Hi, we have a customer for a new product: a parcels operator whose depot crews lift boxes all shift and wear out their lower backs. It wants a battery-powered suit, worn over work clothes, that helps straighten the hips in a lift. It will own the suits, share them between shifts and pay for its own repairs. So a depot mechanic with hex keys and a spanner must be able to swap whatever fails, from a small stock of spares. Plan for 150 suits a year.

The suit should take 15 kgf off the back, both sides together. It must let people squat (thigh 115° forward), walk (20° back) and stand with each leg 25° out, and keep up at 200°/s at the hip. With the power off they must still be able to walk away, and they need a stop they can hit without looking. Aim for 7 kg with the battery. The crew averages 1,620 mm tall in shoes, with hips up to 340 mm wide, and has to get through 600 mm gaps between racks. The depots already charge 25.2 V lithium packs with XT60 connectors. One pack should last three hours at an average of 40 W and change without tools. Expect rain in the yard, splashes and sweat. The padding has to come off for washing.

We can sell it at about €7,500, so it may cost us €4,500 to build. We're a small machine builder with a sewing room and two fitters. There is €5,000 for tooling in total, so don't design anything that needs more.

# The design

**1. What 15 kgf asks of a hip**

I count the relief as a push on the thighs, 7.5 kgf each. The thigh pad's axis lies 232 mm below the hip axis and 73 mm behind it, so the lever is 243 mm. Each hip then needs 7.5 × 9.81 × 0.243 = 17.9 N m. If the 15 kgf is instead a box held 0.44 m ahead of the hips, each hip needs 32 N m, but only for the seconds of a lift. So I want about 20 N m continuous and 33 N m at peak.

**2. One drive at each hip**

A single motor on the back, pulling both thighs by cables, would save a drive. In a walk one thigh goes forward as the other goes back, so it would need a differential and two cable runs across moving hips. A drive on each hip axis needs neither, and no lead crosses a moving joint.

Between 340 mm hips and a 600 mm gap there are 130 mm per side. A long cylindrical gearmotor on the hip axis would leave little for bearing, lever and covers. I use a flat motor and a flat reducer. The motor sits on the body side of the hip plate, inside the frame tube's loop, in depth that the tube takes anyway.

**3. A ratio that lifts, keeps pace and turns backwards**

- The motor gives 0.6 N m at 6 A and 0.9 N m at 9 A. Through 50:1 at 75% efficiency that is 22 and 33 N m. At 2,000 rpm the hip turns at 6 × 2,000 / 50 = 240°/s.
- 30:1 would give only 13.5 N m continuous; 100:1 would turn at 120°/s.
- A worm gear would lock when unpowered. An 8:1 gear would feel lighter, but needs about 2.5 N m from a much heavier motor.
- The ratio multiplies rotor inertia by 2,500, so I take an inner rotor of 52 mm. I estimate 0.13 kg m² at the hip. A walk of ±24° at 1 Hz then costs 0.13 × 0.42 × 39.5 = 2.2 N m, plus gear drag.
- There is no brake, clutch or torque sensor. This serves the price, and leaves hard stops and current limits to protect the reducer.

**4. Holding an arm that pulls off-centre**

The cuff pulls with 33 / 0.243 = 136 N, 139 mm inward of the output bearing, which is a tilting moment of 19 N m. One crossed roller bearing, 50 × 66 × 8, is to take it, once its rating is checked against 136 + 2 × 19 / 0.057 = 800 N; a spread pair of ball bearings would cost width. The lever meets polyurethane buffers 0.5° outside the range of 25° back to 130° forward, and solid 7075 blocks at 5°.

**5. Following the thigh sideways**

A rigid arm would fight a wide stance. A fork on the lever carries a free hinge, 35° out and 10° in, and the thigh pad tilts ±20°. If the cuff's pull is taken wholly along the pin, the hinge carries 136 N × 0.248 m = 34 N m across it. On the 20 × 2.5 thigh tube (537 mm³) that could reach 63 MPa, too much for a pulsating weld in 6061. A 7075 eye is therefore bonded and pinned into the tube. Only the pad axle is welded, where 136 N × 0.028 m = 3.8 N m gives 7 MPa.

**6. Where the reaction goes**

As the shoulders are pulled upright and the thighs pushed back, the frame presses forward on the pelvis. I estimate 510 N at peak, still to be tested. A rolled plate of 180 × 110 spreads it over the sacrum at 510 / 19,800 = 0.026 MPa. The back pad starts above the belt, which leaves the small of the back free.

The frame is welded from 22 × 1.5 aluminium tube, and its top lies 511 mm above the hip axis. Its welds pulsate under up to 33 N m per hip, so their fatigue strength is to be worked out before release. A sliding width would fit more people, but adds joints in the main load path, mass and cost. I choose one fixed width, with 354 mm between the hip pads.

**7. Power, stop and water**

The battery slides up into the left back cover onto its XT60 plug, and a thumb latch holds it. It stores 25.2 × 7 = 176 Wh. The stop is a 30 mm mushroom button on the left hip cover, under the palm. One contact carries the gate current of the transistors that supply both hips, so software can't keep the drives on. The knobs and start key are above the right hip.

Each hip has its driver board in the case, cooled by the plate. One cable runs to it from the back pack, with a keyed M16 connector at each end. Sponge gaskets, an O-ring and gripping grommets are there to keep splashes out; a 2 mm hole at the lowest point of each hip cover drains condensation.

**8. A harness that washes**

The pull runs from webbing to webbing, and the pads only ride on it. Back, pelvis and hip pads hold by hook-and-loop tape. Three pairs of straps stay on the frame; the rest unthreads. Sewn round closed loops, those three would need a sewing machine to replace, so they have sewn eyes. Two pairs sit on 6 mm bars, each held between two lugs by two M3 screws. These take low-strength thread locker, as a spanner can't hold a round bar while its last screw is undone. The third slips onto the shoulder yoke through a 3 mm slit beside its slot.

**How it is made**

- *Covers, domes, thigh shells, control box, knobs, battery sleeve and cap:* sintered PA12. These are fourteen different shapes, and €5,000 would not buy their moulds. Sintering allows wells, collars and undercuts; walls are mostly 1.4 to 3 mm.
- *Frame:* bent tube and laser-cut plates, welded in a jig and powder coated. The strap bars are turned from 7075, and set their lugs apart in the jig, each with a 0.3 mm shim that leaves room for the powder coat. Screw holes are wide, to take up welding error.
- *Hip plate:* milled from 8 mm 6061, with pockets down to 1.2 mm and solid spokes to the front frame screws.
- *Drive pieces:* turned, so that bearing seats share a chucking, then drilled. The hub is 7075, as are the lever and stop blocks, which are milled.
- *Shared pieces:* in the hip drive only domes and hip covers are handed. The lever turns over, and a dowel sets the bearing housing for left or right.
- *Bought:* motors, reducers, bearings, battery, connectors, switches, buckles.

**Assembly and service**

1. Weld and coat the frame; screw in the strap bars through the eyes of their straps, and slip the last pair onto the yoke.
2. Fit the back plate, main board and battery sleeve; lay the leads; close the covers.
3. Build the motor in its carrier, and the output in its housing.
4. Bolt the output over the circular spline. Insert the motor from behind, so that the wave generator enters last.
5. Fit cap, driver and cover, then stops and encoder.
6. Screw the drives to the frame; add levers, arms, cuffs and domes.
7. Fit the control box, thread the harness, insert the battery.

To change a drive, the mechanic undoes four M5 screws and one cable plug. The dome, lever, stop blocks and encoder board must come off before a hip cover lifts; on the right, the control box too.

**Check against the brief**

The cut-off and the telescoping arm called for below aren't in the model that follows, and hold up its release.

- *15 kgf:* met at lifting speeds, 17.9 N m needed against 22. Not continuous at full speed, where the reducer's mean rating falls to 17 N m, so its life in all-shift use is to be worked out. A box 0.44 m ahead needs 32 of the 33 N m that a hip has at peak current, so that is to be tested. Holding it without pause on a hot day is to be tested, as the driver lowers the current before the plate passes 43 °C.
- *Leg movement:* met forward and back, 130° and 25° against 115° and 20°, but not shown for the 25° stance. The side hinge lies 153 mm outside the thigh's middle, so a swing of 30° would follow the leg only to about 23°. The arm eye's stop allows 35°, which puts the cuff 140 mm out and 283 mm down, at atan(140 / 283) = 26°; that angle, which depends on where the hip joint lies, and the cuff's slide of 84 mm down the thigh are to be tried on wearers. A snug cuff can hardly slide so far. To follow the leg to 25° without sliding, the arm must telescope by about 100 mm and swing 40°, which isn't in the model yet.
- *200°/s:* met at 240°/s on a healthy pack; a low pack is to be tested.
- *Walking unpowered:* not shown. No brake locks the hips, but the reducer's drag on top of the 2.2 N m is to be measured, and comfort tested; too much would call for a clutch.
- *Stop:* provided, 149 mm above the left hip axis and 97 mm behind it; reaching and finding it without looking is to be tested.
- *7 kg:* missed on my estimate. The specification carries 7 kg, but trunk 5.8, battery 0.8, hubs and levers 0.8, arms 0.4 and cuffs 0.3 make 8.1 kg. I see no cheap way to shed 1.1 kg: will the buyer take 8.1?
- *600 mm gap:* met, 531 mm over the domes.
- *340 mm hips:* met standing, with 7 mm per side for clothes; room for winter clothes, and in a deep squat, where hips spread, is to be tested. Slim wearers rely on the belt.
- *1,620 mm stature:* drawn for it, but no body sizes show the fit; that and other statures to be tested.
- *Three hours at 40 W:* met on paper, as a new pack of 3.5 Ah cells gives 25.2 × 7 / 40 = 4.4 h. Cells of 2.5 Ah would give 3.15 h, and 5% in hand doesn't cover age or cold. Running in the cold and the cells' 9 A peak are to be tested.
- *25.2 V, XT60, change without tools:* met, but for charging. Seven cells in series are 25.2 V nominal and charge to 7 × 4.2 = 29.4 V. If the depots' chargers end at 25.2 V, the pack must have six: the buyer is to be asked.
- *Rain, splashes and sweat:* to be tested. The encoder boards under the domes and the control box's board lie outside the seals, and need a protective coating, still to be specified.
- *Washing:* met. Glued to the motor caps, the two thin hip pads could only be wiped or replaced, so they hold by hook-and-loop tape too, which takes 3 mm per side of the room for clothes.
- *Repairs:* met for drives, boards, switches and thigh arms, with few handed spares, and for the straps that stay on the frame. Those come as spares with sewn eyes, and need a hex key at most.
- *€4,500:* not costed; quotes are needed before release. Printed covers, shared pieces, fixed width and no clutch or torque sensor serve it.
- *€5,000 tooling:* not costed; no moulds are needed, but the welding jig and bending dies are to be priced.
- *150 a year:* three suits a week; the hours this takes the two fitters and the sewing room are to be worked out.

The main risk of leaving out the clutch is a fault that drives a hip into its stop at full current. I estimate 130 N m in the reducer, above its 69 N m momentary rating, so it must then be inspected. It could also throw the wearer, so a cut-off independent of the driver must unpower a hip whose motor pushes unasked. How fast it must act to prevent a fall and keep the reducer below 69 N m is to be worked out and tested.

design.py (build123d, millimetres) builds the pieces and their assembly, and ends with product, the parts list, where each made piece names the folder of its shop programs. Its other words: bodies: what moves as one, the first standing still; joins: how the copies of a body hold; joints: a tree, each at 0 in the pose drawn; stops: copies that meet at the end of a range; couples: gears, screws, belts and cables; cables: drawn only; order: each copy with the way it comes from, and how far; show: about six seconds of the product at work; stands: false if it is held, hung or bolted down; mounted: what a wall, door or bench holds; bends: pressed aside as the other moves; limbs: a latch, tab or flap that bends as part of its piece; yearly: how many are made in a year; spec: the ratings, loads, sizes and flows of such a product; drives: what moves each axis; tools: tool points with their payload; tolerances: datums, sizes and fits that matter, by piece. Part 1 of 4:

FILE: design.py
"""Hip-driven power assist suit: a tube frame worn like a rucksack, with a geared motor at each hip that turns a thigh arm."""
import math
from bisect import bisect
from collections import namedtuple
from functools import cache
from math import atan2, cos, hypot, pi, radians, sin, tan

from build123d import *


LEFT, RIGHT = SIDES = (1, -1)

# ---------------------------------------------------------------- axes
HIP_Z = 296  # hip axis above the lowest strap end; all other heights count from the hip axis
PLATE_X = 210  # inner face of each hip plate: one wide size for all wearers, with 366 clear between the motor caps
TAIL_ANGLE = 45  # the hip case and the frame lean back from upright
LEVER_ANGLE = 60  # from the case's tail on to the output lever
PIVOT_R, PIVOT_Y = 131, -10  # hip axis to the side-swing pivot: along the lever, and below it
ARM_DROP = 195  # side-swing pivot to the pad's axis
THIGH_X = 96  # middle of each cuff
HIP_RANGE, SWING_RANGE, TILT_RANGE = (-25, 130), (-10, 35), (-20, 20)
RATIO, EFFICIENCY, MOTOR_TORQUE, MOTOR_RPM = 50, 0.75, (0.6, 0.9), 2000  # N m for good at 6 A, and at the driver's limit of 9 A
MOTOR_OHMS = 0.3  # 11 W in the winding at 6 A
RELIEF_KG = 15  # what both hips together take off the back

# ---------------------------------------------------------------- frame
TUBE_D, TUBE_WALL, TUBE_BEND = 22, 1.5, 50
LOOP_R, TUBE_GAP = 74, 1  # the side tube's turn round the hip; the web holds the hip plate off it
FRAME_X, FRAME_Y, FRAME_TOP = PLATE_X - TUBE_GAP - TUBE_D / 2, 170, 500
BLADE, APEX_X = (135, 380), 54  # the side tube's corners behind the shoulder blade and at the top
SPINE_X, SPINE_W, SPINE_WALL, SPINE_R, SPINE_COPE = 18, 16, 1.5, 2, 3.5
STAY_X, STAY_W, STAY_T = 106, 13, 6
VENT_D, VENT_X, ARM_VENT = 3, 70, 18  # each tube that welding closes has a vent
SLEEVE_D, SLEEVE_BORE, SLEEVE_L, PLUG_WELD = 18.8, 12, 100, (6, 42)  # it bridges the lower butt of the side tubes; plug welds: diameter and place
PELVIS_SIZE, PELVIS_T, PELVIS_Z = (180, 110), 2.5, 60  # a rolled plate on the frame's lower run passes the assist's reaction to sacrum and buttocks, below the lumbar spine
WEB_T, WEB_FROM, WEB_TO, WEB_BAY, WEB_WINDOW = 4, 33, 118, 62.5, (32, 90)  # its horns reach round the motor cap, close to the hip axis
WEB_SCREWS, WEB_HOLE = [(a, b) for a in (44, 109) for b in (-55, 55)], 6.5  # wide holes take up what the bent tube is off
YOKE_T, YOKE_FROM, YOKE_TO = 4, 409, 450
YOKE_SLOT, YOKE_SLOT_AT, YOKE_SLOT_TILT = (29, 7), (46, 432), 22  # square to its strap
YOKE_SLIT, YOKE_SLIT_X = (3, 14), 34  # from the yoke's top into each slot's inner end: a strap's sewn eye slips on through it
ROD_D, ROD_SPAN, ROD_OUT, ROD_LEAN = 6, 70, 26, 45  # strap loops: a bar, screwed between two lugs
ROD_LUG, ROD_THREAD = (12, 5), 8  # the lugs' width and thickness, and the thread in each end of the bar
WAIST_LOOP_AT, RIB_LOOP_AT = 56, 188  # along the side tube from the hip axis

# ---------------------------------------------------------------- hip case: x along its tail, z outward from the plate's inner face
CASE_R, CASE_LENGTH = 89, 115
PLATE_T, PLATE_FLOOR, PLATE_RIM, PLATE_HUB_R, POCKET_R = 8, 1.2, 4, 54, 4.5
SPOKE_WIDTHS, SPOKE_ROOT = (14, 8), (47, 26)  # solid metal from the hub to each front frame screw, tapering to the rear one: its width at both, and where it leaves the hub
RIM_SCREW_R, RIM_BOSS_R = 84, 6.3
RIM_ANGLES, RIM_STRAIGHT, RIM_TAIL_ANGLES = (98, 155), (36, 68), (18, 85)
COVER_Z, COVER_TOP, COVER_WALL, COVER_EDGE, COVER_SEAT, SCALLOP_D = 10, 20, 2, 3, 11.8, 8.6
COVER_RIBS, COVER_FOOT = (100, 3.5), 7.4  # ribs: distance and depth
FOAM_T, FOAM_GAP = 3, 2  # gaskets, free and between their hard stops
SEAL, SEAL_GROOVE, SEAL_Z, COVER_BORE = (76, 3), (76.2, 4), 17, 81  # O-ring between housing and cover, squeezed 20%
LEAD_D, RUBBER_SQUEEZE = 3, 0.8  # sheathed four-core lead
GROMMET, GROMMET_R = (LEAD_D, 8, 11, 10), 64  # bore as fitted, hole, flange and inner lip: a lead's plug passes the hole, and the split grommet goes on after it and grips the sheath
DRAIN_D, DRAIN_Z = 2, 13  # condensed water leaves at the lowest point of each drive cover
CAP_R, CAP_DEPTH, CAP_CROWN, CAP_EDGE, CAP_WALL = 60, 27, 260, 8, 2.4
CAP_FOOT, CAP_GASKET, HIP_PAD = 5, (114, 121), (84, 6)  # half of the hip pad's thickness is its hook-and-loop tape
CAP_SCREW_R, CAP_SCREW_ANGLES = 54.5, (60, 180, 300)
LEAD_SLOT_X, LEAD_SLOT, LEAD_SEAL_T = 54, (18, 5.5), 5  # way for the motor's plugs and leads
MOTOR_LEADS = {"black": (-5.5, 2.5), "blue": (-1, 1.6), "yellow": (2.5, 1.6), "white": (6, 1.6)}  # the Hall cable and the phases in that slot: y and diameter
SOCKET_AT, SOCKET_BOSS_R, DRIVER_BOSS_R = 176, 11.5, 4
SOCKET_D, SOCKET_NOSE, SOCKET_FLANGE, PLUG_END = 16, (14, 12), 3, 34  # round connector, M16 x 1.5 in the wall and M14 x 1 at its coupling
STOP_AT, STOP_D, STOP_HEAD, STOP_DEPTH = (174, 37), 16, 30, 14  # mushroom stop on the left drive cover, under the wearer's palm
DRIVER_AT, DRIVER_SIZE, DRIVER_PITCH, DRIVER_Z = 118, (84, 68), (76, 60), 4.5
DRIVER_PLUGS = {"phases": (-42, 0), "power": (42, 16), "bus": (42, -12), "halls": (-18, -34), "encoder": (-7, -34), "panel": (4, -34)}  # their mouths on the board
PLUG_DEPTH = {"phases": 8, "power": 8}  # how far these plugs go into their sockets
BRIDGE_X, THERMAL_PAD = -17, (14, 50, 4)  # the transistors on the board, and the pad under them
BOARD_T, BOARD_CORNER = 1.6, 3
PACK_VOLTS, MOTOR_AMPS = 25.2, 9

# ---------------------------------------------------------------- hip drive
LEAD_IN = 0.4  # chamfer on seats and spigots
SPLINE_D, SPLINE_Z, SPLINE_T, SPLINE_PCD, SPLINE_SCREWS = 70, 4, 6, 62, 12  # strain wave set, size 20
CUP_D, CUP_TOP, CUP_BOSS_D, CUP_BOSS_T, CUP_BORE, CUP_PCD, CUP_SCREWS = 50.6, 18, 32, 3, 16, 24, 8
WAVE_BORE, WAVE_PCD, WAVE_WEB = 20, 26, 4
RACE_BORE, RACE_D, RACE_W, RACE_Z, RACE_INNER, RACE_OUTER = 50, 66, 8, 21, 53.5, 60.5  # crossed roller bearing and its shoulders
HOUSING_D, HOUSING_Z, HOUSING_TOP, FLANGE_D, FLANGE_T, FLANGE_PCD = 80, 6, 30, 100, 4, 90
RETAINER_TOP, RETAINER_PCD, RETAINER_ANGLES, HOUSING_SCREWS = 33, 73, (0, 48, 92, 140), 8  # the retainer's uneven screws fit one way only
CLOCK_DOWEL = (3, 8)  # sets the housing, and with it the stops, for the left or the right hip
STOP_TOP, OVERRUN = 42, 5  # the lever meets a buffer just past each end of its range, and the stop block itself that many degrees past it
BUFFER_AT, BUFFER_WIDTHS, BUFFER_L, BUFFER_PROUD = 35, (13, 16), 11, 3  # its middle, along the lever; its face and its back, a dovetail; how far it stands out of its block
BUFFER_CLEAR = 0.5  # degrees from the end of the range to the buffer
BLOCK_R, BLOCK_T, BLOCK_BACK, BLOCK_HEEL = 50, 8, 3.5, (24.5, 17)  # each block rests against an end of the outer retainer's wall
BLOCK_TAIL, BLOCK_SCREW_AT, BLOCK_END_AT, BLOCK_CORNER = 6, 150, 158, 1.6  # its tail lies round that wall: thickness, and degrees from the middle of the travel
CLAMP_GAP = {"outer ring": 0.2, "inner ring": 0.2, "rotor": 0.4, "rotor bearings": 0.3}  # more than the clamped rings' widths vary
DOWEL_PRESS, BUSH_PRESS = 0.02, 0.04
HUB_TOP, HUB_SPIGOT, HUB_PCD, HUB_SCREWS = 36, 20, 40, 6
HUB_SEAT_BAND = 0.02  # plus or minus, on the length of the hub's bearing seat, which sets the clamp on the inner ring
PILOT_D, SPLINE_SINK = 51, 7  # the wave generator passes the plate's bore
CARRIER_D, CARRIER_WEB, CARRIER_BOSS_D, CARRIER_RECESS = 80, 2.5, 38, -0.8  # a cup round the stator, with the rotor's bearings in its boss
CARRIER_FLANGE_D, CARRIER_SCALLOP, MOTOR_ANGLES = 98, 20, (22.5, 112.5, 157.5)  # scallops clear the tips of the housing's screws
STATOR_BORE, STATOR_D, STATOR_Z, STACK, COIL_END, SLOTS = 53, 76, -7, 9, 4, 18
ROTOR_D, ROTOR_BORE, ROTOR_Z, POLES = 52, 44, (-6.5, -16.5), 20  # an inner rotor, so that the thigh feels little inertia: 0.13 kg m2 with the wave generator
SHAFT_D, BALL_D, BALL_W, BALL_Z, SHOULDER_D, SHAFT_END = 17, 26, 5, -2, 19.5, -14  # two bearings 6803
BALL_CAP, BALL_CAP_PCD = (23, 38, 1.2), 32.5  # it clamps the outer rings, so that the rotor has no end float
BELL_BACK, BELL_WEB, BELL_RIM, BELL_PCD = -18.5, 3, 2, 12.4
MAGNET_BORE, MAGNET_D, MAGNET_T, MAGNET_Z = 50, 56, 4, 31  # a ring on the output hub gives the hip's angle at once after switching on
MAGNET_PILOT_D, MAGNET_PILOT_L, MAGNET_BOND = 49.8, 1, 0.5  # a dry pilot centres the brittle ring; silicone fills the gap above it, and gives as the hub grows with heat
ENCODER_AT, ENCODER_Z, ENCODER_SIZE, ENCODER_SCREWS, SENSOR_AT = -39.5, 35, (20, 22), [(-35, -7.5), (-35, 7.5)], -32.5  # on a step in the stop wall

# ---------------------------------------------------------------- output lever, dome and thigh arm: x from the hip axis to the pivot
LEVER_T, LEVER_HUB_R, LEVER_HALF = 7, 26, 13
FORK_T, FORK_GAP, LUG_T, FORK_LOW, BRIDGE, FORK_BEVEL = 24, 19.2, 8, -8, (8, 19.5), 6
FORK_FROM, FORK_BLEND, FORK_RELIEF = 104, 5, 4.5
PIN_D, PIN_HEAD, BUSH_D, BUSH_L, BUSH_FLANGE, DOWEL_D = 8, (12, 2), 10, 7.5, (15, 1), 4
DOME_R, DOME_Z, DOME_H, DOME_FULL, DOME_WALL, DOME_WELL = 87, 21, 30, 0.65, 2, (13, 45.5)
NOSE_TIP, NOSE_ROUND = 163.5, 22
NOSE = [(0, 0, 40, 20, 2), (40, 0, 42, 26, 2.3), (75, -2, 37, 28, 2.4), (105, -4, 24, 34, 3), (135, -5, 21, 34.5, 3.2), (NOSE_TIP, -5, 20, 34.5, 3.2)]  # x, middle, half width, height, fullness
ARM_D, ARM_WALL, ARM_BEND = 20, 2.5, 60
ARM_LEAN, ARM_KNEE, ARM_HEEL_X = 5, 68, 212  # it leaves the nose leaning out, then turns in to the heel of its last bend
EYE_D, EYE_CREST, EYE_PAD, EYE_FLATS, EYE_FLAT_TO = 30, 7.5, 8, 17, 12  # its two stop pads begin 8 beside the pin
EYE_SHANK, EYE_ROOT, EYE_PLUG, EYE_PIN, PLUG_L = 16, 0.8, 38, (4, 16), 12  # bonded and pinned in the tube, so that no weld carries the hip's torque
PIN_SCREW, PIN_WAIST = (4, 8), (7.2, 4)  # a set screw locks the pin in the eye, so that it turns in its bushes
AXLE_D, AXLE_COLLAR, BARREL_D, BARREL_L, STOP_PIN = 12, 6, 22, 44, (5, 16)  # the stop pin is screwed in, so that the cuff comes off for washing
BARREL_PLAY, BARREL_FLOAT = 0.4, 0.6
SHELL_T, SHELL_H, SHELL_ARC, SADDLE_H = 3, 90, 34, 72

# ---------------------------------------------------------------- back pack: x to the wearer's right, y up from its lower edge, z rearward
PACK_Z, PACK_T = 70, 1
PACK_FOOT, PACK_WAIST, PACK_HEAD, PACK_SPINE = 202, (197, 150), (126, 320), 14
PACK_WALL, PACK_SLOPE = 1.4, 2.5
EDGE_BREAK = 0.3  # chamfer on the cut edges of back plate and back stays, which a hand meets
PACK_RIM, PACK_LAND = PACK_T + FOAM_GAP, (0.7, 5.7)  # each back cover's flange on its gasket: from and to, inside the rim
PACK_LEVELS = [(0, 0), (20, 6), (36, 14), (45, 23), (48, 34)]  # height at the middle, and how far the wall has drawn in
SPINE_H, WELL_D, WELL_FLOOR = 40, 9, 3
COVER_SCREWS, SPINE_SCREWS = [(31, 34), (172, 28), (172, 150), (88, 298), (31, 290), (30, 160)], [(0, 110), (0, 280)]
STAY_SCREWS, STAY_HOLE = (24, 262), 7  # wide holes take up what the welded frame is off
CABLE_SEAL, CABLE_SEAL_AT = (8, 22, 14), (21, 228)  # where the leads cross the spine
CABLE_WAYS = {"plus": (5, 8, 3), "minus": (5, 3.5, 3), "red": (0, 8, 2.2), "black": (0, 3.5, 2.2), "grey": (-5, 8, 2.2), "yellow": (-5, 3.5, 2.2)}  # y, z and diameter in the seal
BATTERY_AT, BATTERY_Z, BATTERY_SIZE, BATTERY_R, BATTERY_PLAY = (-84, 72), 6.6, (70, 160, 39), 6, 0.6  # two nested rows of seven 18650 cells, then socket and protection board; it slides up into the left cover
COLLAR_L, COLLAR_WALL, BATTERY_CAP_T = 16, 3, 7
OVERTRAVEL, LID_FOAM_T, LID_GAP = 1.2, 5, 3.75  # the battery goes that much past its latch's click, and its gasket pushes it back: free, and as latched
LATCH_W, LATCH_T, LATCH_Z, LATCH_END, LATCH_BARB, LATCH_BRIDGE, LATCH_PRESS = 16, 2, 53, 30, 1.8, (12, 18), 5.5  # a thumb presses the barb under the bridge, by degrees
HOLDER_FROM, HOLDER_WALL, HOLDER_AT, HOLDER_PITCH = 40, 2, 82, (86, 60)
BATTERY_PLUG, BATTERY_PLUG_AT, BATTERY_SOCKET, POLE_PITCH = (15.6, 16, 8.2), (6.5, 14), 8, 7.2  # XT60 plug: how deep and how high it sits in the latched battery, and its socket's depth
BATTERY_FUNNEL = 1.5  # chamfer at the socket's mouth: it finds the plug wherever the battery lies in its holder
DOCK_FLANGE, DOCK_PITCH, DOCK_HOLE = (34, 2.5, 12), 25, 7.5  # XT60E; its screw holes are blind toward the battery
MAIN_AT, MAIN_SIZE, MAIN_PITCH, STANDOFF_H = (82, 150), (88, 100), (80, 92), 8
MAIN_PLUGS = {"battery": (-22, 42), "left power": (-28, -38), "right power": (-6, -38), "left bus": (12, -42), "right bus": (26, -42), "stop": (31, -35), "switch": (-38, -14)}
PACK_SOCKET = (150, 102)
POWER_AT, POWER_D = (180, 82), 12

# ---------------------------------------------------------------- control box: x up its face, z out of it
BOX_AT, BOX_LEAN = (4, 132), 38
BOX_L, BOX_W, BOX_D, BOX_CORNER, BOX_WALL, FACE_T = 98, 32, 30, 14, 2, 2
KNOBS, KNOB_D, KNOB_H, KNOB_Z, KNOB_TURN, KNOB_SWEEP, TICKS = (32, 5), 15, 11, 0.8, -120, 300, 11
SPINDLE_D, SPINDLE_FLAT, SPINDLE_TOP, SET_SCREW_Z, SET_SCREW, INSERT = 6, 1.5, 8, 4, (3, 5), (4, 4)
LAMP_AT, LAMP_PITCH, LAMPS = -14, 5, 4
KEY_AT, KEY_D = -35, 13
PANEL_SIZE, PANEL_AT, PANEL_Z, PANEL_SCREWS = (82, 22), 1, -10.6, [(18.5, 7), (-22, -7)]
SELECTOR_LUGS = 8.8  # the PTV09 potentiometer's mounting lugs
BOX_DRAIN = -29  # what creeps in round the face runs out here
BOX_SCREWS, BOX_FIXING_Z, BOX_LEAD = (-14, 30), -22, (-5, -13)  # the lead is plugged through the case's side, before the box is screwed on

# ---------------------------------------------------------------- harness
WIDE, NARROW, WEBBING_T, MESH_T, BINDING = 38, 25, 1.5, 1.5, 7
PAD_T, WAIST_T, CUFF_T, CUFF_BAND_T, BACK_PAD_T = 8, 10, 6, 2, 12
PELVIS_PAD_T, PELVIS_PAD_LIP, BACK_PAD_SPAN = 5, 6, (205, 406)  # the back pad ends above the belt, so that nothing presses on the small of the back
EYE_R, EYE_CLOSING, BUCKLE_BAR = 2.5, 50, {WIDE: 23, NARROW: 19}  # a strap's turn round a bar, the angle at which it comes back to itself, and a buckle's bar from its middle
LOCK_BAR, LOCK_LIP, LOCK_NIP = 9, (6, 11), 0.1  # from the bar that the strap slides round: back to the sewn bar, and on to the lip that nips the tail
CHEST_Y, CHEST_Z, WAIST_Y, WAIST_Z = -88, 327, -73, 91
GROIN_SLANT = 30
THIGH_R, THIGH_FLAT, THIGH_FLAT_ANGLE = 73, 64, 56


# ================================================================ places
def polar(r, angle, x=0):
    return (x + r * cos(radians(angle)), r * sin(radians(angle)))


def ring(diameter, count, start=0):
    return [polar(diameter / 2, start + 360 * k / count) for k in range(count)]


def corners(centre, pitch):
    return [(centre[0] + i * pitch[0] / 2, centre[1] + j * pitch[1] / 2) for i in (-1, 1) for j in (-1, 1)]


def both(points):
    return [(side * x, y) for side in SIDES for x, y in points]


SUIT = Pos(0, 0, HIP_Z)
TAIL = Vector(0, sin(radians(TAIL_ANGLE)), cos(radians(TAIL_ANGLE)))
AHEAD = Vector(0, -TAIL.Z, TAIL.Y)  # square to the tail, forward and up
LEVER_Z = HUB_TOP + LEVER_T / 2
RIM_HALF = [*(polar(RIM_SCREW_R, a) for a in RIM_ANGLES), *((x, RIM_SCREW_R) for x in RIM_STRAIGHT), *(polar(RIM_SCREW_R, a, CASE_LENGTH) for a in RIM_TAIL_ANGLES)]
RIM_SCREWS = [(x, side * y) for side in SIDES for x, y in RIM_HALF]
CAP_SCREWS = [polar(CAP_SCREW_R, a) for a in CAP_SCREW_ANGLES]
DRIVER_SCREWS = corners((DRIVER_AT, 0), DRIVER_PITCH)
HOLDER_SCREWS, MAIN_SCREWS = corners((BATTERY_AT[0], HOLDER_AT), HOLDER_PITCH), corners(MAIN_AT, MAIN_PITCH)
PLATE_SCREWS = both([(STAY_X, y) for y in STAY_SCREWS])
PACK_SCREWS = both(COVER_SCREWS) + SPINE_SCREWS
MID_TRAVEL, HALF_TRAVEL = LEVER_ANGLE + sum(HIP_RANGE) / 2, (HIP_RANGE[1] - HIP_RANGE[0]) / 2 + OVERRUN
WALL_ANGLE = 180 - MID_TRAVEL  # of the stop wall's middle from the case's tail
SPLINE_FIXINGS, MOTOR_FIXINGS = ring(SPLINE_PCD, SPLINE_SCREWS), [polar(FLANGE_PCD / 2, side * a) for side in SIDES for a in MOTOR_ANGLES]
LAMP_PLACES = [(LAMP_AT, (k - (LAMPS - 1) / 2) * LAMP_PITCH) for k in range(LAMPS)]


def beside_hip(x, along, ahead):
    return Vector(x, 0, 0) + TAIL * along + AHEAD * ahead


def hip(side):
    return SUIT * Plane((side * PLATE_X, 0, 0), x_dir=TAIL, z_dir=(side, 0, 0)).location


def output(side):
    return hip(side) * Rot(0, 0, -side * LEVER_ANGLE)


def fork(side):
    """The lever is the same on both sides, turned over."""
    return output(side) * Pos(0, 0, LEVER_Z) * Rot(0 if side == LEFT else 180, 0, 0)


def arm(side):
    return fork(side) * Pos(PIVOT_R, PIVOT_Y) * Rot(0, 0 if side == LEFT else 180, 0)


def front(y):
    """A plane that faces the rear: x to the wearer's right, y up."""
    return SUIT * Plane((0, y, 0), x_dir=(-1, 0, 0), z_dir=(0, 1, 0)).location


PACK = front(FRAME_Y + TUBE_D / 2) * Pos(0, PACK_Z)
BOX = SUIT * Plane((-(PLATE_X + COVER_TOP + BOX_W / 2), *BOX_AT), x_dir=(0, sin(radians(BOX_LEAN)), cos(radians(BOX_LEAN))), z_dir=(0, -cos(radians(BOX_LEAN)), sin(radians(BOX_LEAN)))).location
_, PAD_Y, PAD_Z = (arm(LEFT) * Pos(0, -ARM_DROP, 0)).position
ARM_END_X = THIGH_X + BARREL_L / 2 + BARREL_FLOAT / 2 + AXLE_COLLAR
SHELL_R = THIGH_R + CUFF_T + CUFF_BAND_T
CUFF_OUT = SHELL_R + WEBBING_T
THIGH_Y = PAD_Y - BARREL_D / 2 - SHELL_T - CUFF_OUT
FRAME_FOOT, FRAME_WAIST = ((FRAME_Y * TAIL.Z + way * LOOP_R) / TAIL.Y for way in (-1, 1))


def thigh(side):
    return Pos(side * THIGH_X, THIGH_Y, PAD_Z)


def axle(side):
    return Plane((side * ARM_END_X, PAD_Y, PAD_Z), x_dir=(0, 1, 0), z_dir=(-side, 0, 0)).location


def strap_loop(side, along):
    out = Vector(-side * sin(radians(ROD_LEAN)), 0, 0) + AHEAD * cos(radians(ROD_LEAN))
    return SUIT * Plane(beside_hip(side * FRAME_X, along, LOOP_R), x_dir=TAIL, z_dir=out).location


FLIP = Rot(180, 0, 0)


# ================================================================ shapes that many pieces share
def flowing(rows, x):
    """The row at x, on a smooth curve through the rows that never overshoots them."""
    k = min(max(bisect([r[0] for r in rows], x) - 1, 0), len(rows) - 2)
    step = rows[k + 1][0] - rows[k][0]
    t, out = (x - rows[k][0]) / step, []
    for i in range(1, len(rows[0])):
        rates = [(b[i] - a[i]) / (b[0] - a[0]) for a, b in zip(rows, rows[1:])]
        slopes = [rates[0], *(2 * p * q / (p + q) if p * q > 0 else 0 for p, q in zip(rates, rates[1:])), rates[-1]]
        out.append((1 + 2 * t) * (1 - t) ** 2 * rows[k][i] + t * t * (3 - 2 * t) * rows[k + 1][i] + step * t * (1 - t) * ((1 - t) * slopes[k] - t * slopes[k + 1]))
    return out


def legs(course):
    """The straights and arcs of a course of corners (x, y, radius), each as (length, x, y, heading, curvature)."""
    heads = [atan2(b[1] - a[1], b[0] - a[0]) for a, b in zip(course, course[1:])]
    turns = [0, *((b - a + pi) % (2 * pi) - pi for a, b in zip(heads, heads[1:])), 0]
    cuts = [c[2] * tan(abs(turn) / 2) if turn else 0 for c, turn in zip(course, turns)]
    out = []
    for k, (a, b, head) in enumerate(zip(course, course[1:], heads)):
        span, turn = math.dist(a[:2], b[:2]), turns[k + 1]
        if (flat := span - cuts[k] - cuts[k + 1]) > 1e-6:
            out.append((flat, a[0] + cuts[k] * cos(head), a[1] + cuts[k] * sin(head), head, 0))
        if abs(turn) > 1e-9:
            arc = (abs(turn) * b[2], b[0] - cuts[k + 1] * cos(head), b[1] - cuts[k + 1] * sin(head), head, math.copysign(1 / b[2], turn))
            if out and abs(out[-1][4] - arc[4]) < 1e-9:
                out[-1] = (out[-1][0] + arc[0], *out[-1][1:])
            else:
                out.append(arc)
    return out


def station(track, s):
    """Place and heading at the distance s along those legs."""
    for leg in track:
        if s <= leg[0] or leg is track[-1]:
            _, x, y, head, bend = leg
            if not bend:
                return x + s * cos(head), y + s * sin(head), head
            return x + (sin(head + bend * s) - sin(head)) / bend, y - (cos(head + bend * s) - cos(head)) / bend, head + bend * s
        s -= leg[0]


def beside(course, d):
    """The course that runs d to the right of this one."""
    heads = [atan2(b[1] - a[1], b[0] - a[0]) for a, b in zip(course, course[1:])]
    out = []
    for c, before, after in zip(course, heads[:1] + heads, heads + heads[-1:]):
        turn = (after - before + pi) % (2 * pi) - pi
        reach = d / cos(turn / 2)
        out.append((c[0] + reach * sin(before + turn / 2), c[1] - reach * cos(before + turn / 2), c[2] + math.copysign(1, turn) * d if turn else 0))
    return out


def rounded(points):
    """The face inside corners (x, y, radius)."""
    with BuildSketch() as sketch:
        Polygon(*(p[:2] for p in points), align=None)
        for x, y, radius in (p for p in points if len(p) > 2):
            fillet(sketch.vertices().sort_by_distance((x, y, 0))[0], radius)
    return sketch.sketch


def half_section(points):
    """The face to revolve, from corners (r, z) or (r, z, chamfer)."""
    return Face(Wire.make_polygon([(r, 0, z) for r, z in chamfered(points)]))


def chamfered(points):
    out = []
    for before, p, after in zip(points[-1:] + points, points, points[1:] + points[:1]):
        toward = lambda q: tuple(p[i] + (q[i] - p[i]) * p[2] / math.dist(p[:2], q[:2]) for i in (0, 1))
        out += [toward(before), toward(after)] if len(p) > 2 else [p]
    return out


def bent(points):
    """A centre line through corners (point, radius)."""
    edges, here = [], Vector(points[0][0])
    for (a, _), (b, radius), (c, _) in zip(points, points[1:], points[2:]):
        come, go = (Vector(b) - Vector(a)).normalized(), (Vector(c) - Vector(b)).normalized()
        cut = radius * tan(radians(come.get_angle(go)) / 2)
        start, end = Vector(b) - come * cut, Vector(b) + go * cut
        if (start - here).length > 1e-6:
            edges.append(Edge.make_line(here, start))
        edges.append(Edge.make_tangent_arc(start, come, end))
        here = end
    return Wire([*edges, Edge.make_line(here, points[-1][0])])


def tube(points, d, wall=0, holes=()):
    """A bent tube or rod; each hole is a place on its centre line, the way out through its wall, and a diameter."""
    path = bent(points)
    with BuildPart() as part:
        with BuildSketch(Plane(path @ 0, z_dir=path % 0)):
            Circle(d / 2)
            if wall:
                Circle(d / 2 - wall, mode=Mode.SUBTRACT)
        sweep(path=path)
        for place, way, hole in holes:
            add(Solid.make_cylinder(hole / 2, d, Plane(place, z_dir=way)), mode=Mode.SUBTRACT)
    return part.part


PITCH = {2.5: 0.45, 3: 0.5, 4: 0.7, 5: 0.8, 6: 1, 16: 1.5}
CLEAR = {2.5: 2.9, 3: 3.4, 4: 4.5, 5: 5.5, 6: 6.6}
UP, DOWN = (Align.CENTER, Align.CENTER, Align.MIN), (Align.CENTER, Align.CENTER, Align.MAX)


def tapped(size, depth):
    """A blind tapped hole from z = 0 down, with its core drilled three pitches deeper."""
    core, floor = (size - PITCH[size]) / 2, -depth - 3 * PITCH[size]
    return Solid.revolve(half_section([(0, 0), (size / 2, 0), (size / 2, -depth), (core, -depth), (core, floor), (0, floor - core * tan(radians(20)))]), 360, Axis.Z)


def post(x, y, d, z0, z1):
    return Solid.make_cylinder(d / 2, abs(z1 - z0), Plane((x, y, min(z0, z1))))


def flipped(shape, plane):
    with BuildPart() as part:
        add(shape.mirror(plane))
    return part.part


# ================================================================ frame
def side_tube_path(side):
    x = side * FRAME_X
    return [((0, FRAME_Y, FRAME_FOOT), 0), ((x, FRAME_Y, FRAME_FOOT), TUBE_BEND), (beside_hip(x, -LOOP_R, -LOOP_R), LOOP_R), (beside_hip(x, -LOOP_R, LOOP_R), LOOP_R), ((x, FRAME_Y, FRAME_WAIST), TUBE_BEND),
            ((side * BLADE[0], FRAME_Y, BLADE[1]), TUBE_BEND), ((side * APEX_X, FRAME_Y, FRAME_TOP), TUBE_BEND), ((0, FRAME_Y, FRAME_TOP), 0)]


def side_tube_holes(side):
    return [((side * x, FRAME_Y, FRAME_FOOT), (0, 0, -1), d) for d, x in ((VENT_D, VENT_X), PLUG_WELD)]


def make_side_tube_left():
    return tube(side_tube_path(LEFT), TUBE_D, TUBE_WALL, side_tube_holes(LEFT))


def make_side_tube_right():
    return tube(side_tube_path(RIGHT), TUBE_D, TUBE_WALL, side_tube_holes(RIGHT))


SLEEVE = [(SLEEVE_BORE / 2, 0), (SLEEVE_D / 2, 0, 1), (SLEEVE_D / 2, SLEEVE_L, 1), (SLEEVE_BORE / 2, SLEEVE_L)]


def make_frame_sleeve():
    return turned(SLEEVE)


def tube_flank(depth):
    """From a frame tube's middle to a plate's edge that touches it, depth off its middle plane."""
    return math.sqrt((TUBE_D / 2) ** 2 - depth ** 2)


def under_slope(flank, x=None, z=None):
    """On the line that runs that far inside the frame's upper slope: z for an x, or x for a z."""
    slope = (FRAME_TOP - BLADE[1]) / (BLADE[0] - APEX_X)
    level = BLADE[1] - flank * hypot(1, slope)
    return level + (BLADE[0] - x) * slope if z is None else BLADE[0] - (z - level) / slope


SPINE_SPAN = FRAME_TOP - FRAME_FOOT
SPINE_L = SPINE_SPAN - TUBE_D + 2 * SPINE_COPE


def make_spine_tube():
    with BuildPart() as part:
        with BuildSketch(Plane.YZ):
            RectangleRounded(SPINE_W, SPINE_W, SPINE_R)
            RectangleRounded(SPINE_W - 2 * SPINE_WALL, SPINE_W - 2 * SPINE_WALL, SPINE_R - SPINE_WALL, mode=Mode.SUBTRACT)
        extrude(amount=SPINE_L / 2, both=True)
        with Locations((-SPINE_SPAN / 2, 0), (SPINE_SPAN / 2, 0)):  # coped to the side tubes
            Cylinder(TUBE_D / 2, SPINE_W, mode=Mode.SUBTRACT)
        Cylinder(VENT_D / 2, SPINE_W, align=UP, mode=Mode.SUBTRACT)
    return part.part


def make_back_stay():
    flank = tube_flank(TUBE_D / 2 - STAY_T)
    foot = FRAME_FOOT + flank - PACK_Z
    with BuildPart() as part:
        with BuildSketch():
            Polygon((-STAY_W / 2, foot), (STAY_W / 2, foot), *((x, under_slope(flank, x=STAY_X + x) - PACK_Z) for x in (STAY_W / 2, -STAY_W / 2)), align=None)
        extrude(amount=STAY_T / 2, both=True)
        with Locations(*((0, y) for y in STAY_SCREWS)):
            Hole(5 / 2)
    return part.part


def make_hip_web():
    with BuildPart() as part:
        with BuildSketch():
            with Locations(((WEB_FROM + WEB_TO) / 2, 0)):
                Rectangle(WEB_TO - WEB_FROM, 2 * (LOOP_R - tube_flank(TUBE_GAP + TUBE_D / 2 - WEB_T)))
            Circle(WEB_BAY, mode=Mode.SUBTRACT)
            with Locations(((WEB_BAY + WEB_TO) / 2, 0)):
                RectangleRounded(*WEB_WINDOW, 8, mode=Mode.SUBTRACT)
            with Locations(*WEB_SCREWS):
                Circle(WEB_HOLE / 2, mode=Mode.SUBTRACT)
        extrude(amount=WEB_T)
    return part.part


def make_shoulder_yoke():
    low, high = (under_slope(tube_flank(SPINE_W / 2), z=z) for z in (YOKE_FROM, YOKE_TO))
    with BuildPart() as part:
        with BuildSketch():
            Polygon((-low, 0), (low, 0), (high, YOKE_TO - YOKE_FROM), (-high, YOKE_TO - YOKE_FROM), align=None)
            with Locations(*(Pos(side * YOKE_SLOT_AT[0], YOKE_SLOT_AT[1] - YOKE_FROM) * Rot(0, 0, -side * YOKE_SLOT_TILT) for side in SIDES)):  # for 25 mm webbing
                RectangleRounded(*YOKE_SLOT, 1.5, mode=Mode.SUBTRACT)
            with Locations(*((side * YOKE_SLIT_X, YOKE_TO - YOKE_FROM) for side in SIDES)):
                Rectangle(*YOKE_SLIT, align=(Align.CENTER, Align.MAX), mode=Mode.SUBTRACT)
        extrude(amount=YOKE_T)
    return part.part


def make_strap_lug():
    """It stands on a side tube, coped to it, and holds one end of a strap's bar."""
    width, t = ROD_LUG
    with BuildPart() as part:
        with BuildSketch(Plane.YZ):
            with Locations((0, ROD_OUT)):
                Circle(width / 2)
                Rectangle(width, ROD_OUT, align=(Align.CENTER, Align.MAX))
                Circle(CLEAR[3] / 2, mode=Mode.SUBTRACT)
            Circle(TUBE_D / 2, mode=Mode.SUBTRACT)
        extrude(amount=t / 2, both=True)
    return part.part


def make_strap_bar():
    end = (ROD_SPAN - ROD_LUG[1]) / 2
    with BuildPart() as part:
        add(post(0, 0, ROD_D, -end, end))
        with Locations(Pos(0, 0, end), FLIP * Pos(0, 0, end)):
            add(tapped(3, ROD_THREAD), mode=Mode.SUBTRACT)
    return part.part


# ================================================================ hip case
def case_outline(inset=0):
    with BuildSketch() as sketch:
        SlotCenterPoint((CASE_LENGTH / 2, 0), (CASE_LENGTH, 0), 2 * (CASE_R - inset))
    return sketch.sketch


@cache
def plate_pockets():
    """The pockets that lighten the plate, between its rim, hub, ribs and bosses."""
    with BuildSketch() as sketch:
        add(case_outline(PLATE_RIM))
        Circle(PLATE_HUB_R, mode=Mode.SUBTRACT)
        with Locations(*RIM_SCREWS, *WEB_SCREWS, *CAP_SCREWS, (LEAD_SLOT_X, -LEAD_SLOT[0] / 3), (LEAD_SLOT_X, 0), (LEAD_SLOT_X, LEAD_SLOT[0] / 3)):
            Circle(RIM_BOSS_R, mode=Mode.SUBTRACT)
        (near, y), (far, _), (wide, narrow) = *WEB_SCREWS[1::2], (width / 2 for width in SPOKE_WIDTHS)
        spoke = [(0, 0), SPOKE_ROOT, (near + wide, y - wide), (far, y - narrow), (far, y + narrow), (near, y + wide), (0, PLATE_HUB_R)]
        for side in SIDES:
            Polygon(*[(a, side * b) for a, b in spoke][::side], align=None, mode=Mode.SUBTRACT)
            with Locations((far, side * y)):  # a rib runs on to the rim
                Rectangle(CASE_LENGTH, PLATE_RIM, align=(Align.MIN, Align.CENTER), mode=Mode.SUBTRACT)
    return [Face(face.outer_wire().offset_2d(-POCKET_R).offset_2d(POCKET_R)) for face in sketch.faces()]  # corners as the cutter leaves them


def mouth(d, z):
    """The lead-in of a seat that opens upward at z."""
    return [(d / 2, z - LEAD_IN), (d / 2 + LEAD_IN, z)]


def make_hip_plate():
    with BuildPart() as part:
        extrude(case_outline(), PLATE_T)
        extrude([Pos(0, 0, PLATE_FLOOR) * face for face in plate_pockets()], PLATE_T, dir=(0, 0, 1), mode=Mode.SUBTRACT)
        add([post(SOCKET_AT, 0, 2 * SOCKET_BOSS_R, 0, PLATE_T), *(post(x, y, 2 * DRIVER_BOSS_R, 0, DRIVER_Z) for x, y in DRIVER_SCREWS)])
        seats = [(0, 0), (PILOT_D / 2, 0), (PILOT_D / 2, SPLINE_Z), (SPLINE_D / 2, SPLINE_Z), *mouth(SPLINE_D, HOUSING_Z), (FLANGE_D / 2, HOUSING_Z), *mouth(FLANGE_D, PLATE_T), (0, PLATE_T)]
        revolve(half_section(seats), Axis.Z, mode=Mode.SUBTRACT)
        with BuildSketch():
            for places, d in PLATE_HOLES.values():
                with Locations(*places):
                    Circle(d / 2)
            with Locations((LEAD_SLOT_X, 0)):
                SlotOverall(*LEAD_SLOT, rotation=90)
        extrude(amount=PLATE_T, mode=Mode.SUBTRACT)
        with Locations(*SPLINE_FIXINGS):
            Cone(SPLINE_SINK / 2, 0, SPLINE_SINK / 2, align=UP, mode=Mode.SUBTRACT)
    return part.part


PLATE_HOLES = {"motor": (MOTOR_FIXINGS, 3), "spline": (SPLINE_FIXINGS, CLEAR[3]), "cap": (CAP_SCREWS, CLEAR[3]), "dowel": ([polar(FLANGE_PCD / 2, side * WALL_ANGLE) for side in SIDES], CLOCK_DOWEL[0] + 0.02),
               "rim": (RIM_SCREWS, 4), "driver": (DRIVER_SCREWS, 3), "housing": (ring(FLANGE_PCD, HOUSING_SCREWS), 4), "frame": (WEB_SCREWS, 5), "socket": ([(SOCKET_AT, 0)], SOCKET_D)}


def rim_slots(width):
    """A slot from each rim screw out through the rim."""
    with BuildSketch() as sketch:
        for x, y in RIM_SCREWS:
            outward = math.degrees(atan2(y, x - min(max(x, 0), CASE_LENGTH)))
            SlotCenterPoint(Vector(x, y) + Vector(polar(5, outward)), (x, y), width)
    return sketch.sketch


def make_cover_gasket():
    """It passes inside each screw, so that no screw hole leads into the case."""
    with BuildPart() as part:
        with BuildSketch():
            add(case_outline())
            add(case_outline(PLATE_RIM), mode=Mode.SUBTRACT)
            with Locations(*RIM_SCREWS):
                Circle(RIM_BOSS_R)
            add(case_outline(), mode=Mode.INTERSECT)
            add(rim_slots(COVER_FOOT + 0.6), mode=Mode.SUBTRACT)
        extrude(amount=FOAM_T)
    return part.part


def make_cap_gasket():
    return race(*CAP_GASKET, FOAM_T)


def on_cover(x, z):
    """A place on the control box's inner side, in the right hip's coordinates."""
    return tuple((hip(RIGHT).inverse() * BOX * Pos(x, 0, z)).position)[:2]


@cache
def drive_cover():
    with BuildPart() as skin:
        extrude(Pos(0, 0, COVER_Z) * case_outline(), COVER_TOP - COVER_Z)
        fillet(skin.edges().group_by(Axis.Z)[-1], COVER_EDGE)
    with BuildPart() as room:
        extrude(case_outline(COVER_WALL), COVER_TOP - COVER_WALL)
        fillet(room.edges().group_by(Axis.Z)[-1], COVER_EDGE - COVER_WALL)
        add([post(x, y, SCALLOP_D + 2 * COVER_WALL, 0, COVER_TOP) for x, y in RIM_SCREWS], mode=Mode.SUBTRACT)
        with BuildSketch(Plane.XY.offset(COVER_TOP - COVER_WALL)):  # ribs beside the driver, and a collar round the housing
            with Locations((CASE_LENGTH / 2, 0)), GridLocations(0, COVER_RIBS[0], 1, 2):
                Rectangle(CASE_LENGTH + 2 * CASE_R, COVER_WALL)
            Circle(COVER_BORE / 2 + COVER_WALL)
        extrude(amount=-COVER_RIBS[1], mode=Mode.SUBTRACT)
    with BuildPart() as part:
        add(skin.part)
        add(room.part, mode=Mode.SUBTRACT)
        with BuildSketch(Plane.XY.offset(PLATE_T)):  # a foot under each screw stands on the plate
            add(rim_slots(COVER_FOOT))
            add(case_outline(), mode=Mode.INTERSECT)
        extrude(amount=FOAM_GAP)
        extrude(Pos(0, 0, COVER_SEAT) * rim_slots(SCALLOP_D), COVER_TOP, mode=Mode.SUBTRACT)  # a scallop for each screw head
        with Locations(*RIM_SCREWS):
            Hole(CLEAR[4] / 2)
        Hole(COVER_BORE / 2)
        chamfer(part.edges().filter_by(GeomType.CIRCLE).filter_by(lambda edge: abs(edge.radius - COVER_BORE / 2) < 1e-6).sort_by(Axis.Z)[0], 0.8)  # leads the O-ring in
    return part.part


def drain(side):
    return Rot(0, 0, side * (180 + TAIL_ANGLE)) * Pos(CASE_R, 0, DRAIN_Z) * Rot(0, 90, 0) * post(0, 0, DRAIN_D, -2 * COVER_WALL, 1)


def make_drive_cover_left():
    with BuildPart() as part:
        add(drive_cover())
        add([post(*polar(GROMMET_R, WALL_ANGLE), GROMMET[1], COVER_SEAT, COVER_TOP), post(*STOP_AT, STOP_D + 0.2, COVER_SEAT, COVER_TOP), drain(LEFT)], mode=Mode.SUBTRACT)
    return part.part


def make_drive_cover_right():
    with BuildPart() as part:
        add(drive_cover())
        add([post(*on_cover(x, BOX_FIXING_Z), 7, COVER_SEAT, COVER_TOP - 1) for x in BOX_SCREWS])
        with Locations(*(on_cover(x, BOX_FIXING_Z) for x in BOX_SCREWS)):
            Hole(2.3 / 2)
        with Locations(on_cover(*BOX_LEAD), polar(GROMMET_R, -WALL_ANGLE)):
            Hole(GROMMET[1] / 2)
        add(drain(RIGHT), mode=Mode.SUBTRACT)
    return part.part


def crown(r, inset=0):
    """On the motor cap's crown, at that radius."""
    return (r, CAP_CROWN - CAP_DEPTH - math.sqrt((CAP_CROWN - inset) ** 2 - r * r))


def cap_section(inset):
    r = CAP_R - inset
    with BuildSketch(Plane.XZ) as sketch:
        with BuildLine():
            Polyline(crown(0, inset), (0, 0), (r, 0), crown(r, inset))
            ThreePointArc(*(crown(x, inset) for x in (r, r / 2, 0)))
        make_face()
        fillet(sketch.vertices().sort_by_distance(crown(r, inset))[0], CAP_EDGE - inset)
    return sketch.sketch


def make_motor_cap():
    inside, outside = cap_section(CAP_WALL), cap_section(0)
    with BuildPart() as room:
        revolve(inside, Axis.Z)
        add([post(x, y, 8, 0, -CAP_DEPTH) for x, y in CAP_SCREWS], mode=Mode.SUBTRACT)
    with BuildPart() as part:
        revolve(outside, Axis.Z)
        add(room.part, mode=Mode.SUBTRACT)
        add(post(0, 0, 2 * CAP_R + 2, 1, -FOAM_GAP), mode=Mode.SUBTRACT)
        add([post(x, y, CAP_FOOT, 0, -FOAM_GAP) for x, y in CAP_SCREWS])
        add([post(x, y, 2.3, 0, -10) for x, y in CAP_SCREWS], mode=Mode.SUBTRACT)
    return part.part


def make_hip_pad():
    r, t = HIP_PAD[0] / 2, HIP_PAD[1]
    with BuildPart() as part:
        with BuildSketch(Plane.XZ):
            with BuildLine():
                for inset in (0, -t):
                    ThreePointArc(*(crown(x, inset) for x in (0, r / 2, r)))
                for x in (0, r):
                    Line(crown(x), crown(x, -t))
            make_face()
        revolve(axis=Axis.Z)
    return part.part


# ================================================================ motor
BALLS_END = BALL_Z - 2 * BALL_W

CARRIER_END = BALLS_END + CLAMP_GAP["rotor bearings"]
STACK_END, STATOR_SEAT = STATOR_Z - STACK, STATOR_D + 0.05  # the stator is bonded in
CARRIER = [(BALL_D / 2, CARRIER_END, LEAD_IN), (STATOR_SEAT / 2, CARRIER_END), (STATOR_SEAT / 2, STACK_END, LEAD_IN), (CARRIER_D / 2, STACK_END, LEAD_IN), (CARRIER_D / 2, -CARRIER_WEB), (CARRIER_FLANGE_D / 2, -CARRIER_WEB),
           (CARRIER_FLANGE_D / 2, 0), (PILOT_D / 2 - 0.015, 0), (PILOT_D / 2 - 0.015, 3, LEAD_IN), (CUP_BOSS_D / 2 + 1, 3), (CUP_BOSS_D / 2 + 1, CARRIER_RECESS), (BALL_D / 2 - 1.2, CARRIER_RECESS),
           (BALL_D / 2 - 1.2, BALL_Z), (BALL_D / 2, BALL_Z)]
CARRIER_ROOMS = [(STATOR_SEAT, STATOR_Z), (STATOR_D - 1.5, -CARRIER_WEB)]  # the stator's seat and the room for its coils: diameter and floor
CARRIER_THREAD, BALL_CAP_SCREWS, CARRIER_SCALLOPS = 5.5, ring(BALL_CAP_PCD, 4, 45), ring(CARRIER_D + CARRIER_SCALLOP + 1, HOUSING_SCREWS)


def make_stator_carrier():
    with BuildPart() as part:
        revolve(half_section(CARRIER), Axis.Z)
        for d, floor in CARRIER_ROOMS:
            with Locations((0, 0, STACK_END)):
                add(race(CARRIER_BOSS_D, d, floor - STACK_END), mode=Mode.SUBTRACT)
        for places, d in ((CARRIER_SCALLOPS, CARRIER_SCALLOP), (MOTOR_FIXINGS, CLEAR[3])):
            with Locations(*places):
                Hole(d / 2, 30)
        with Locations(*(Pos(x, y, CARRIER_END) * FLIP for x, y in BALL_CAP_SCREWS)):
            add(tapped(2.5, CARRIER_THREAD), mode=Mode.SUBTRACT)
    return part.part


def make_bearing_cap():
    with BuildPart() as part:
        add(race(*BALL_CAP))
        with Locations(*BALL_CAP_SCREWS):
            Hole(CLEAR[2.5] / 2)
    return part.part


SHAFT = [(0, SHAFT_END), (SHAFT_D / 2, SHAFT_END, LEAD_IN), (SHAFT_D / 2, BALL_Z), (SHOULDER_D / 2, BALL_Z), (SHOULDER_D / 2, 0), (CUP_BOSS_D / 2, 0, LEAD_IN), (CUP_BOSS_D / 2, SPLINE_Z),
         (WAVE_BORE / 2 - 0.01, SPLINE_Z), (WAVE_BORE / 2 - 0.01, SPLINE_Z + 3, LEAD_IN), (0, SPLINE_Z + 3)]
SHAFT_THREAD = 6


def make_rotor_shaft():
    with BuildPart() as part:
        revolve(half_section(SHAFT), Axis.Z)
        add([post(x, y, 3, 0, SPLINE_Z) for x, y in ring(WAVE_PCD, 4)], mode=Mode.SUBTRACT)
        with Locations(*(Pos(x, y, SHAFT_END) * FLIP for x, y in ring(BELL_PCD, 3))):
            add(tapped(2.5, SHAFT_THREAD), mode=Mode.SUBTRACT)
    return part.part


BELL_FACE, BELL_BORE, ROTOR_SEAT = BELL_BACK + BELL_WEB, ROTOR_BORE - 2 * BELL_RIM, ROTOR_BORE - 0.04  # the rotor is bonded on
BELL = [(0, BELL_BACK), (0, SHAFT_END - CLAMP_GAP["rotor"]), (SHAFT_D / 2 + 0.01, SHAFT_END - CLAMP_GAP["rotor"]), (SHAFT_D / 2 + 0.01, BALLS_END, 0.3), (BELL_BORE / 2, BALLS_END), (BELL_BORE / 2, ROTOR_Z[0]),
        (ROTOR_SEAT / 2, ROTOR_Z[0], LEAD_IN), (ROTOR_SEAT / 2, ROTOR_Z[1]), (ROTOR_BORE / 2 + BELL_RIM, ROTOR_Z[1]), (ROTOR_BORE / 2 + BELL_RIM, BELL_BACK, LEAD_IN)]


def make_rotor_bell():
    with BuildPart() as part:
        revolve(half_section(BELL), Axis.Z)
        with Locations((0, 0, BELL_FACE)):  # room for the bearing cap and its screws
            add(race(SHOULDER_D, BELL_BORE, BALLS_END - BELL_FACE), mode=Mode.SUBTRACT)
        with PolarLocations(BELL_PCD / 2, 3):
            Hole(CLEAR[2.5] / 2, 30)
    return part.part


def make_stator():
    yoke = STATOR_D / 2 - 3
    with BuildPart() as part:
        with BuildSketch(Plane.XY.offset(STATOR_Z)):
            Circle(STATOR_D / 2)
            Circle(yoke, mode=Mode.SUBTRACT)
            with PolarLocations(STATOR_BORE / 2, SLOTS):  # teeth
                Rectangle(yoke + 1 - STATOR_BORE / 2, 4.5, align=(Align.MIN, Align.CENTER))
        extrude(amount=-STACK)
        with Locations((0, 0, STATOR_Z - STACK / 2)), PolarLocations((STATOR_BORE / 2 + yoke) / 2 + 0.4, SLOTS):  # coils
            Box(6.5, 8.4, STACK + 2 * COIL_END)
    return part.part


def make_rotor():
    with BuildPart() as part:
        with BuildSketch(Plane.XY.offset(ROTOR_Z[1])):
            Circle(ROTOR_D / 2 - 1.5)
            with PolarLocations(ROTOR_D / 2 - 1.3, POLES):  # magnets
                Rectangle(2, 6.4)
            Circle(ROTOR_BORE / 2, mode=Mode.SUBTRACT)
        extrude(amount=ROTOR_Z[0] - ROTOR_Z[1])
    return part.part


def make_lead_seal():
    """It is squeezed in the plate's slot, and grips each of the motor's leads."""
    with BuildPart() as part:
        with BuildSketch():
            SlotOverall(*(size + RUBBER_SQUEEZE for size in LEAD_SLOT), rotation=90)
            for y, d in MOTOR_LEADS.values():
                with Locations((0, y)):
                    Circle(d / 2, mode=Mode.SUBTRACT)
        extrude(amount=LEAD_SEAL_T)
    return part.part


def race(bore, d, width):
    with BuildPart() as part:
        Cylinder(d / 2, width, align=UP)
        Hole(bore / 2)
    return part.part


# ================================================================ reducer and output
def make_circular_spline():
    with BuildPart() as part:
        add(race(CUP_D + 0.4, SPLINE_D - 0.02, SPLINE_T))
        with PolarLocations(SPLINE_PCD / 2, SPLINE_SCREWS):
            Hole(3 / 2)
    return part.part


def make_flexspline():
    r, lip, boss = CUP_D / 2, SPLINE_Z + 0.6, CUP_TOP - CUP_BOSS_T
    with BuildPart() as part:
        revolve(half_section([(r, lip), (r, CUP_TOP), (CUP_BORE / 2, CUP_TOP), (CUP_BORE / 2, boss), (CUP_BOSS_D / 2, boss), (CUP_BOSS_D / 2, CUP_TOP - 0.6), (r - 0.6, CUP_TOP - 0.6), (r - 0.6, lip)]), Axis.Z)
        with PolarLocations(CUP_PCD / 2, CUP_SCREWS):
            Hole(CLEAR[4] / 2, 30)
    return part.part


def make_wave_generator():
    r, web = CUP_D / 2 - 0.7, CUP_BOSS_D / 2 + 1
    with BuildPart() as part:
        revolve(half_section([(WAVE_BORE / 2, 0), (web, 0), (web, 0.8), (r, 0.8), (r, SPLINE_T), (web, SPLINE_T), (web, WAVE_WEB), (WAVE_BORE / 2, WAVE_WEB)]), Axis.Z)
        with PolarLocations(WAVE_PCD / 2, 4):
            Hole(CLEAR[3] / 2)
    return part.part


RACE_TOP, FLANGE_TOP = RACE_Z + RACE_W, HOUSING_Z + FLANGE_T
HOUSING = [(SPLINE_D / 2 + 0.5, HOUSING_Z), (FLANGE_D / 2 - 0.02, HOUSING_Z, LEAD_IN), (FLANGE_D / 2 - 0.02, FLANGE_TOP, LEAD_IN), (HOUSING_D / 2, FLANGE_TOP), (HOUSING_D / 2, HOUSING_TOP, LEAD_IN),
           (RACE_D / 2, HOUSING_TOP, LEAD_IN), (RACE_D / 2, RACE_Z), (RACE_OUTER / 2, RACE_Z), (RACE_OUTER / 2, RACE_Z - 4), (SPLINE_D / 2 + 0.5, RACE_Z - 4)]
HOUSING_THREAD, FLANGE_HOLES, CLOCK_AT = 9, ring(FLANGE_PCD, HOUSING_SCREWS, 180 / HOUSING_SCREWS), (-FLANGE_PCD / 2, 0)
RETAINER_HOLES = [polar(RETAINER_PCD / 2, a) for a in sorted({side * a for a in RETAINER_ANGLES for side in SIDES})]


def make_bearing_housing():
    with BuildPart() as part:
        revolve(half_section(HOUSING), Axis.Z)
        with Locations((0, 0, SEAL_Z - SEAL_GROOVE[1] / 2)):
            add(race(SEAL_GROOVE[0], COVER_BORE, SEAL_GROOVE[1]), mode=Mode.SUBTRACT)
        with Locations(*FLANGE_HOLES):
            Hole(CLEAR[4] / 2, 30)
        with Locations(CLOCK_AT):
            Hole((CLOCK_DOWEL[0] - DOWEL_PRESS) / 2, 30)
        with Locations(*((x, y, HOUSING_TOP) for x, y in RETAINER_HOLES)):
            add(tapped(3, HOUSING_THREAD), mode=Mode.SUBTRACT)
    return part.part


RETAINER_FOOT = HOUSING_TOP + CLAMP_GAP["outer ring"]
RETAINER = [(RACE_OUTER / 2, RACE_TOP), (RACE_D / 2 - 0.05, RACE_TOP, 0.3), (RACE_D / 2 - 0.05, RETAINER_FOOT), (HOUSING_D / 2, RETAINER_FOOT), (HOUSING_D / 2, STOP_TOP, LEAD_IN), (RACE_OUTER / 2, STOP_TOP, LEAD_IN)]
WALL_FACE = LEVER_HALF - BUFFER_PROUD + BUFFER_L + BLOCK_BACK  # from the middle line of the lever on its stop
STOP_APEX = (-WALL_FACE / sin(radians(HALF_TRAVEL)), 0)  # where the planes of the wall's ends meet
BLOCK_Z = RETAINER_TOP + BLOCK_T / 2
ENCODER_STEP = ENCODER_SIZE[1] + 2


def make_outer_retainer():
    with BuildPart() as part:
        revolve(half_section(RETAINER), Axis.Z)
        with BuildSketch(Plane.XY.offset(RETAINER_TOP)):  # the lever's way; x points to the middle of its travel
            Polygon(STOP_APEX, *(polar(HOUSING_D, HALF_TRAVEL * k / 2, STOP_APEX[0]) for k in range(-2, 3)), align=None)
        extrude(amount=STOP_TOP - RETAINER_TOP, mode=Mode.SUBTRACT)
        with Locations((ENCODER_AT, 0, ENCODER_Z)):
            Box(HOUSING_D / 2, ENCODER_STEP, STOP_TOP, align=UP, mode=Mode.SUBTRACT)
        for places, d in ((RETAINER_HOLES, CLEAR[3]), (ENCODER_SCREWS, 2.5)):
            with Locations(*places):
                Hole(d / 2, STOP_TOP)
        add([radial(side * BLOCK_SCREW_AT, BLOCK_Z) * post(0, 0, 3, 0, HOUSING_D) for side in SIDES], mode=Mode.SUBTRACT)
    return part.part


def radial(angle, z=0):
    """A frame on the hip axis whose z points outward."""
    return Rot(0, 0, angle) * Pos(0, 0, z) * Rot(0, 90, 0)


def buffer_outline():
    """Buffer and block are drawn round the hip axis, with x along the lever that lies on the block."""
    (face, back), y = BUFFER_WIDTHS, LEVER_HALF - BUFFER_PROUD
    half = [(face / 2, y, 0.5), (back / 2, y + BUFFER_L, BLOCK_CORNER)]
    with BuildSketch() as sketch:
        add(rounded([(BUFFER_AT + x, *rest) for x, *rest in half] + [(BUFFER_AT - x, *rest) for x, *rest in half[::-1]]))
        Rectangle(2 * BLOCK_R, 2 * LEVER_HALF, rotation=BUFFER_CLEAR - OVERRUN, mode=Mode.SUBTRACT)  # its face is bevelled to the flank of the arriving lever
    return sketch.sketch


def make_stop_buffer():
    with BuildPart() as part:
        extrude(buffer_outline(), STOP_TOP - RETAINER_TOP, dir=(0, 0, 1))
    return part.part


@cache
def block_outline():
    r, (heel_x, heel_y) = HOUSING_D / 2, BLOCK_HEEL
    with BuildSketch() as wall:
        Circle(r)
        with Locations((0, WALL_FACE)):
            Rectangle(2 * r, r, align=(Align.CENTER, Align.MIN), mode=Mode.INTERSECT)
        with Locations((math.sqrt(r * r - WALL_FACE ** 2) + BLOCK_CORNER, WALL_FACE)):  # relief for the wall's corner
            SlotOverall(6 * BLOCK_CORNER, 2 * BLOCK_CORNER, align=(Align.MAX, Align.MIN))
    with BuildSketch() as sketch:
        Polygon((BLOCK_R, LEVER_HALF), (BLOCK_R, BLOCK_R), *(polar(reach, BLOCK_END_AT - HALF_TRAVEL) for reach in (BLOCK_R, r - 1)), (heel_x, WALL_FACE + 1), (heel_x, heel_y), (BUFFER_AT, heel_y), (BUFFER_AT, LEVER_HALF), align=None)
        Circle(BLOCK_R, mode=Mode.INTERSECT)
        with PolarLocations(HOUSING_D / 2 + BLOCK_TAIL, 1, BLOCK_SCREW_AT - HALF_TRAVEL):  # a flat for the screw's head
            Rectangle(BLOCK_R, 2 * BLOCK_R, align=(Align.MIN, Align.CENTER), mode=Mode.SUBTRACT)
        add([wall.sketch, buffer_outline()], mode=Mode.SUBTRACT)
    return sketch.sketch
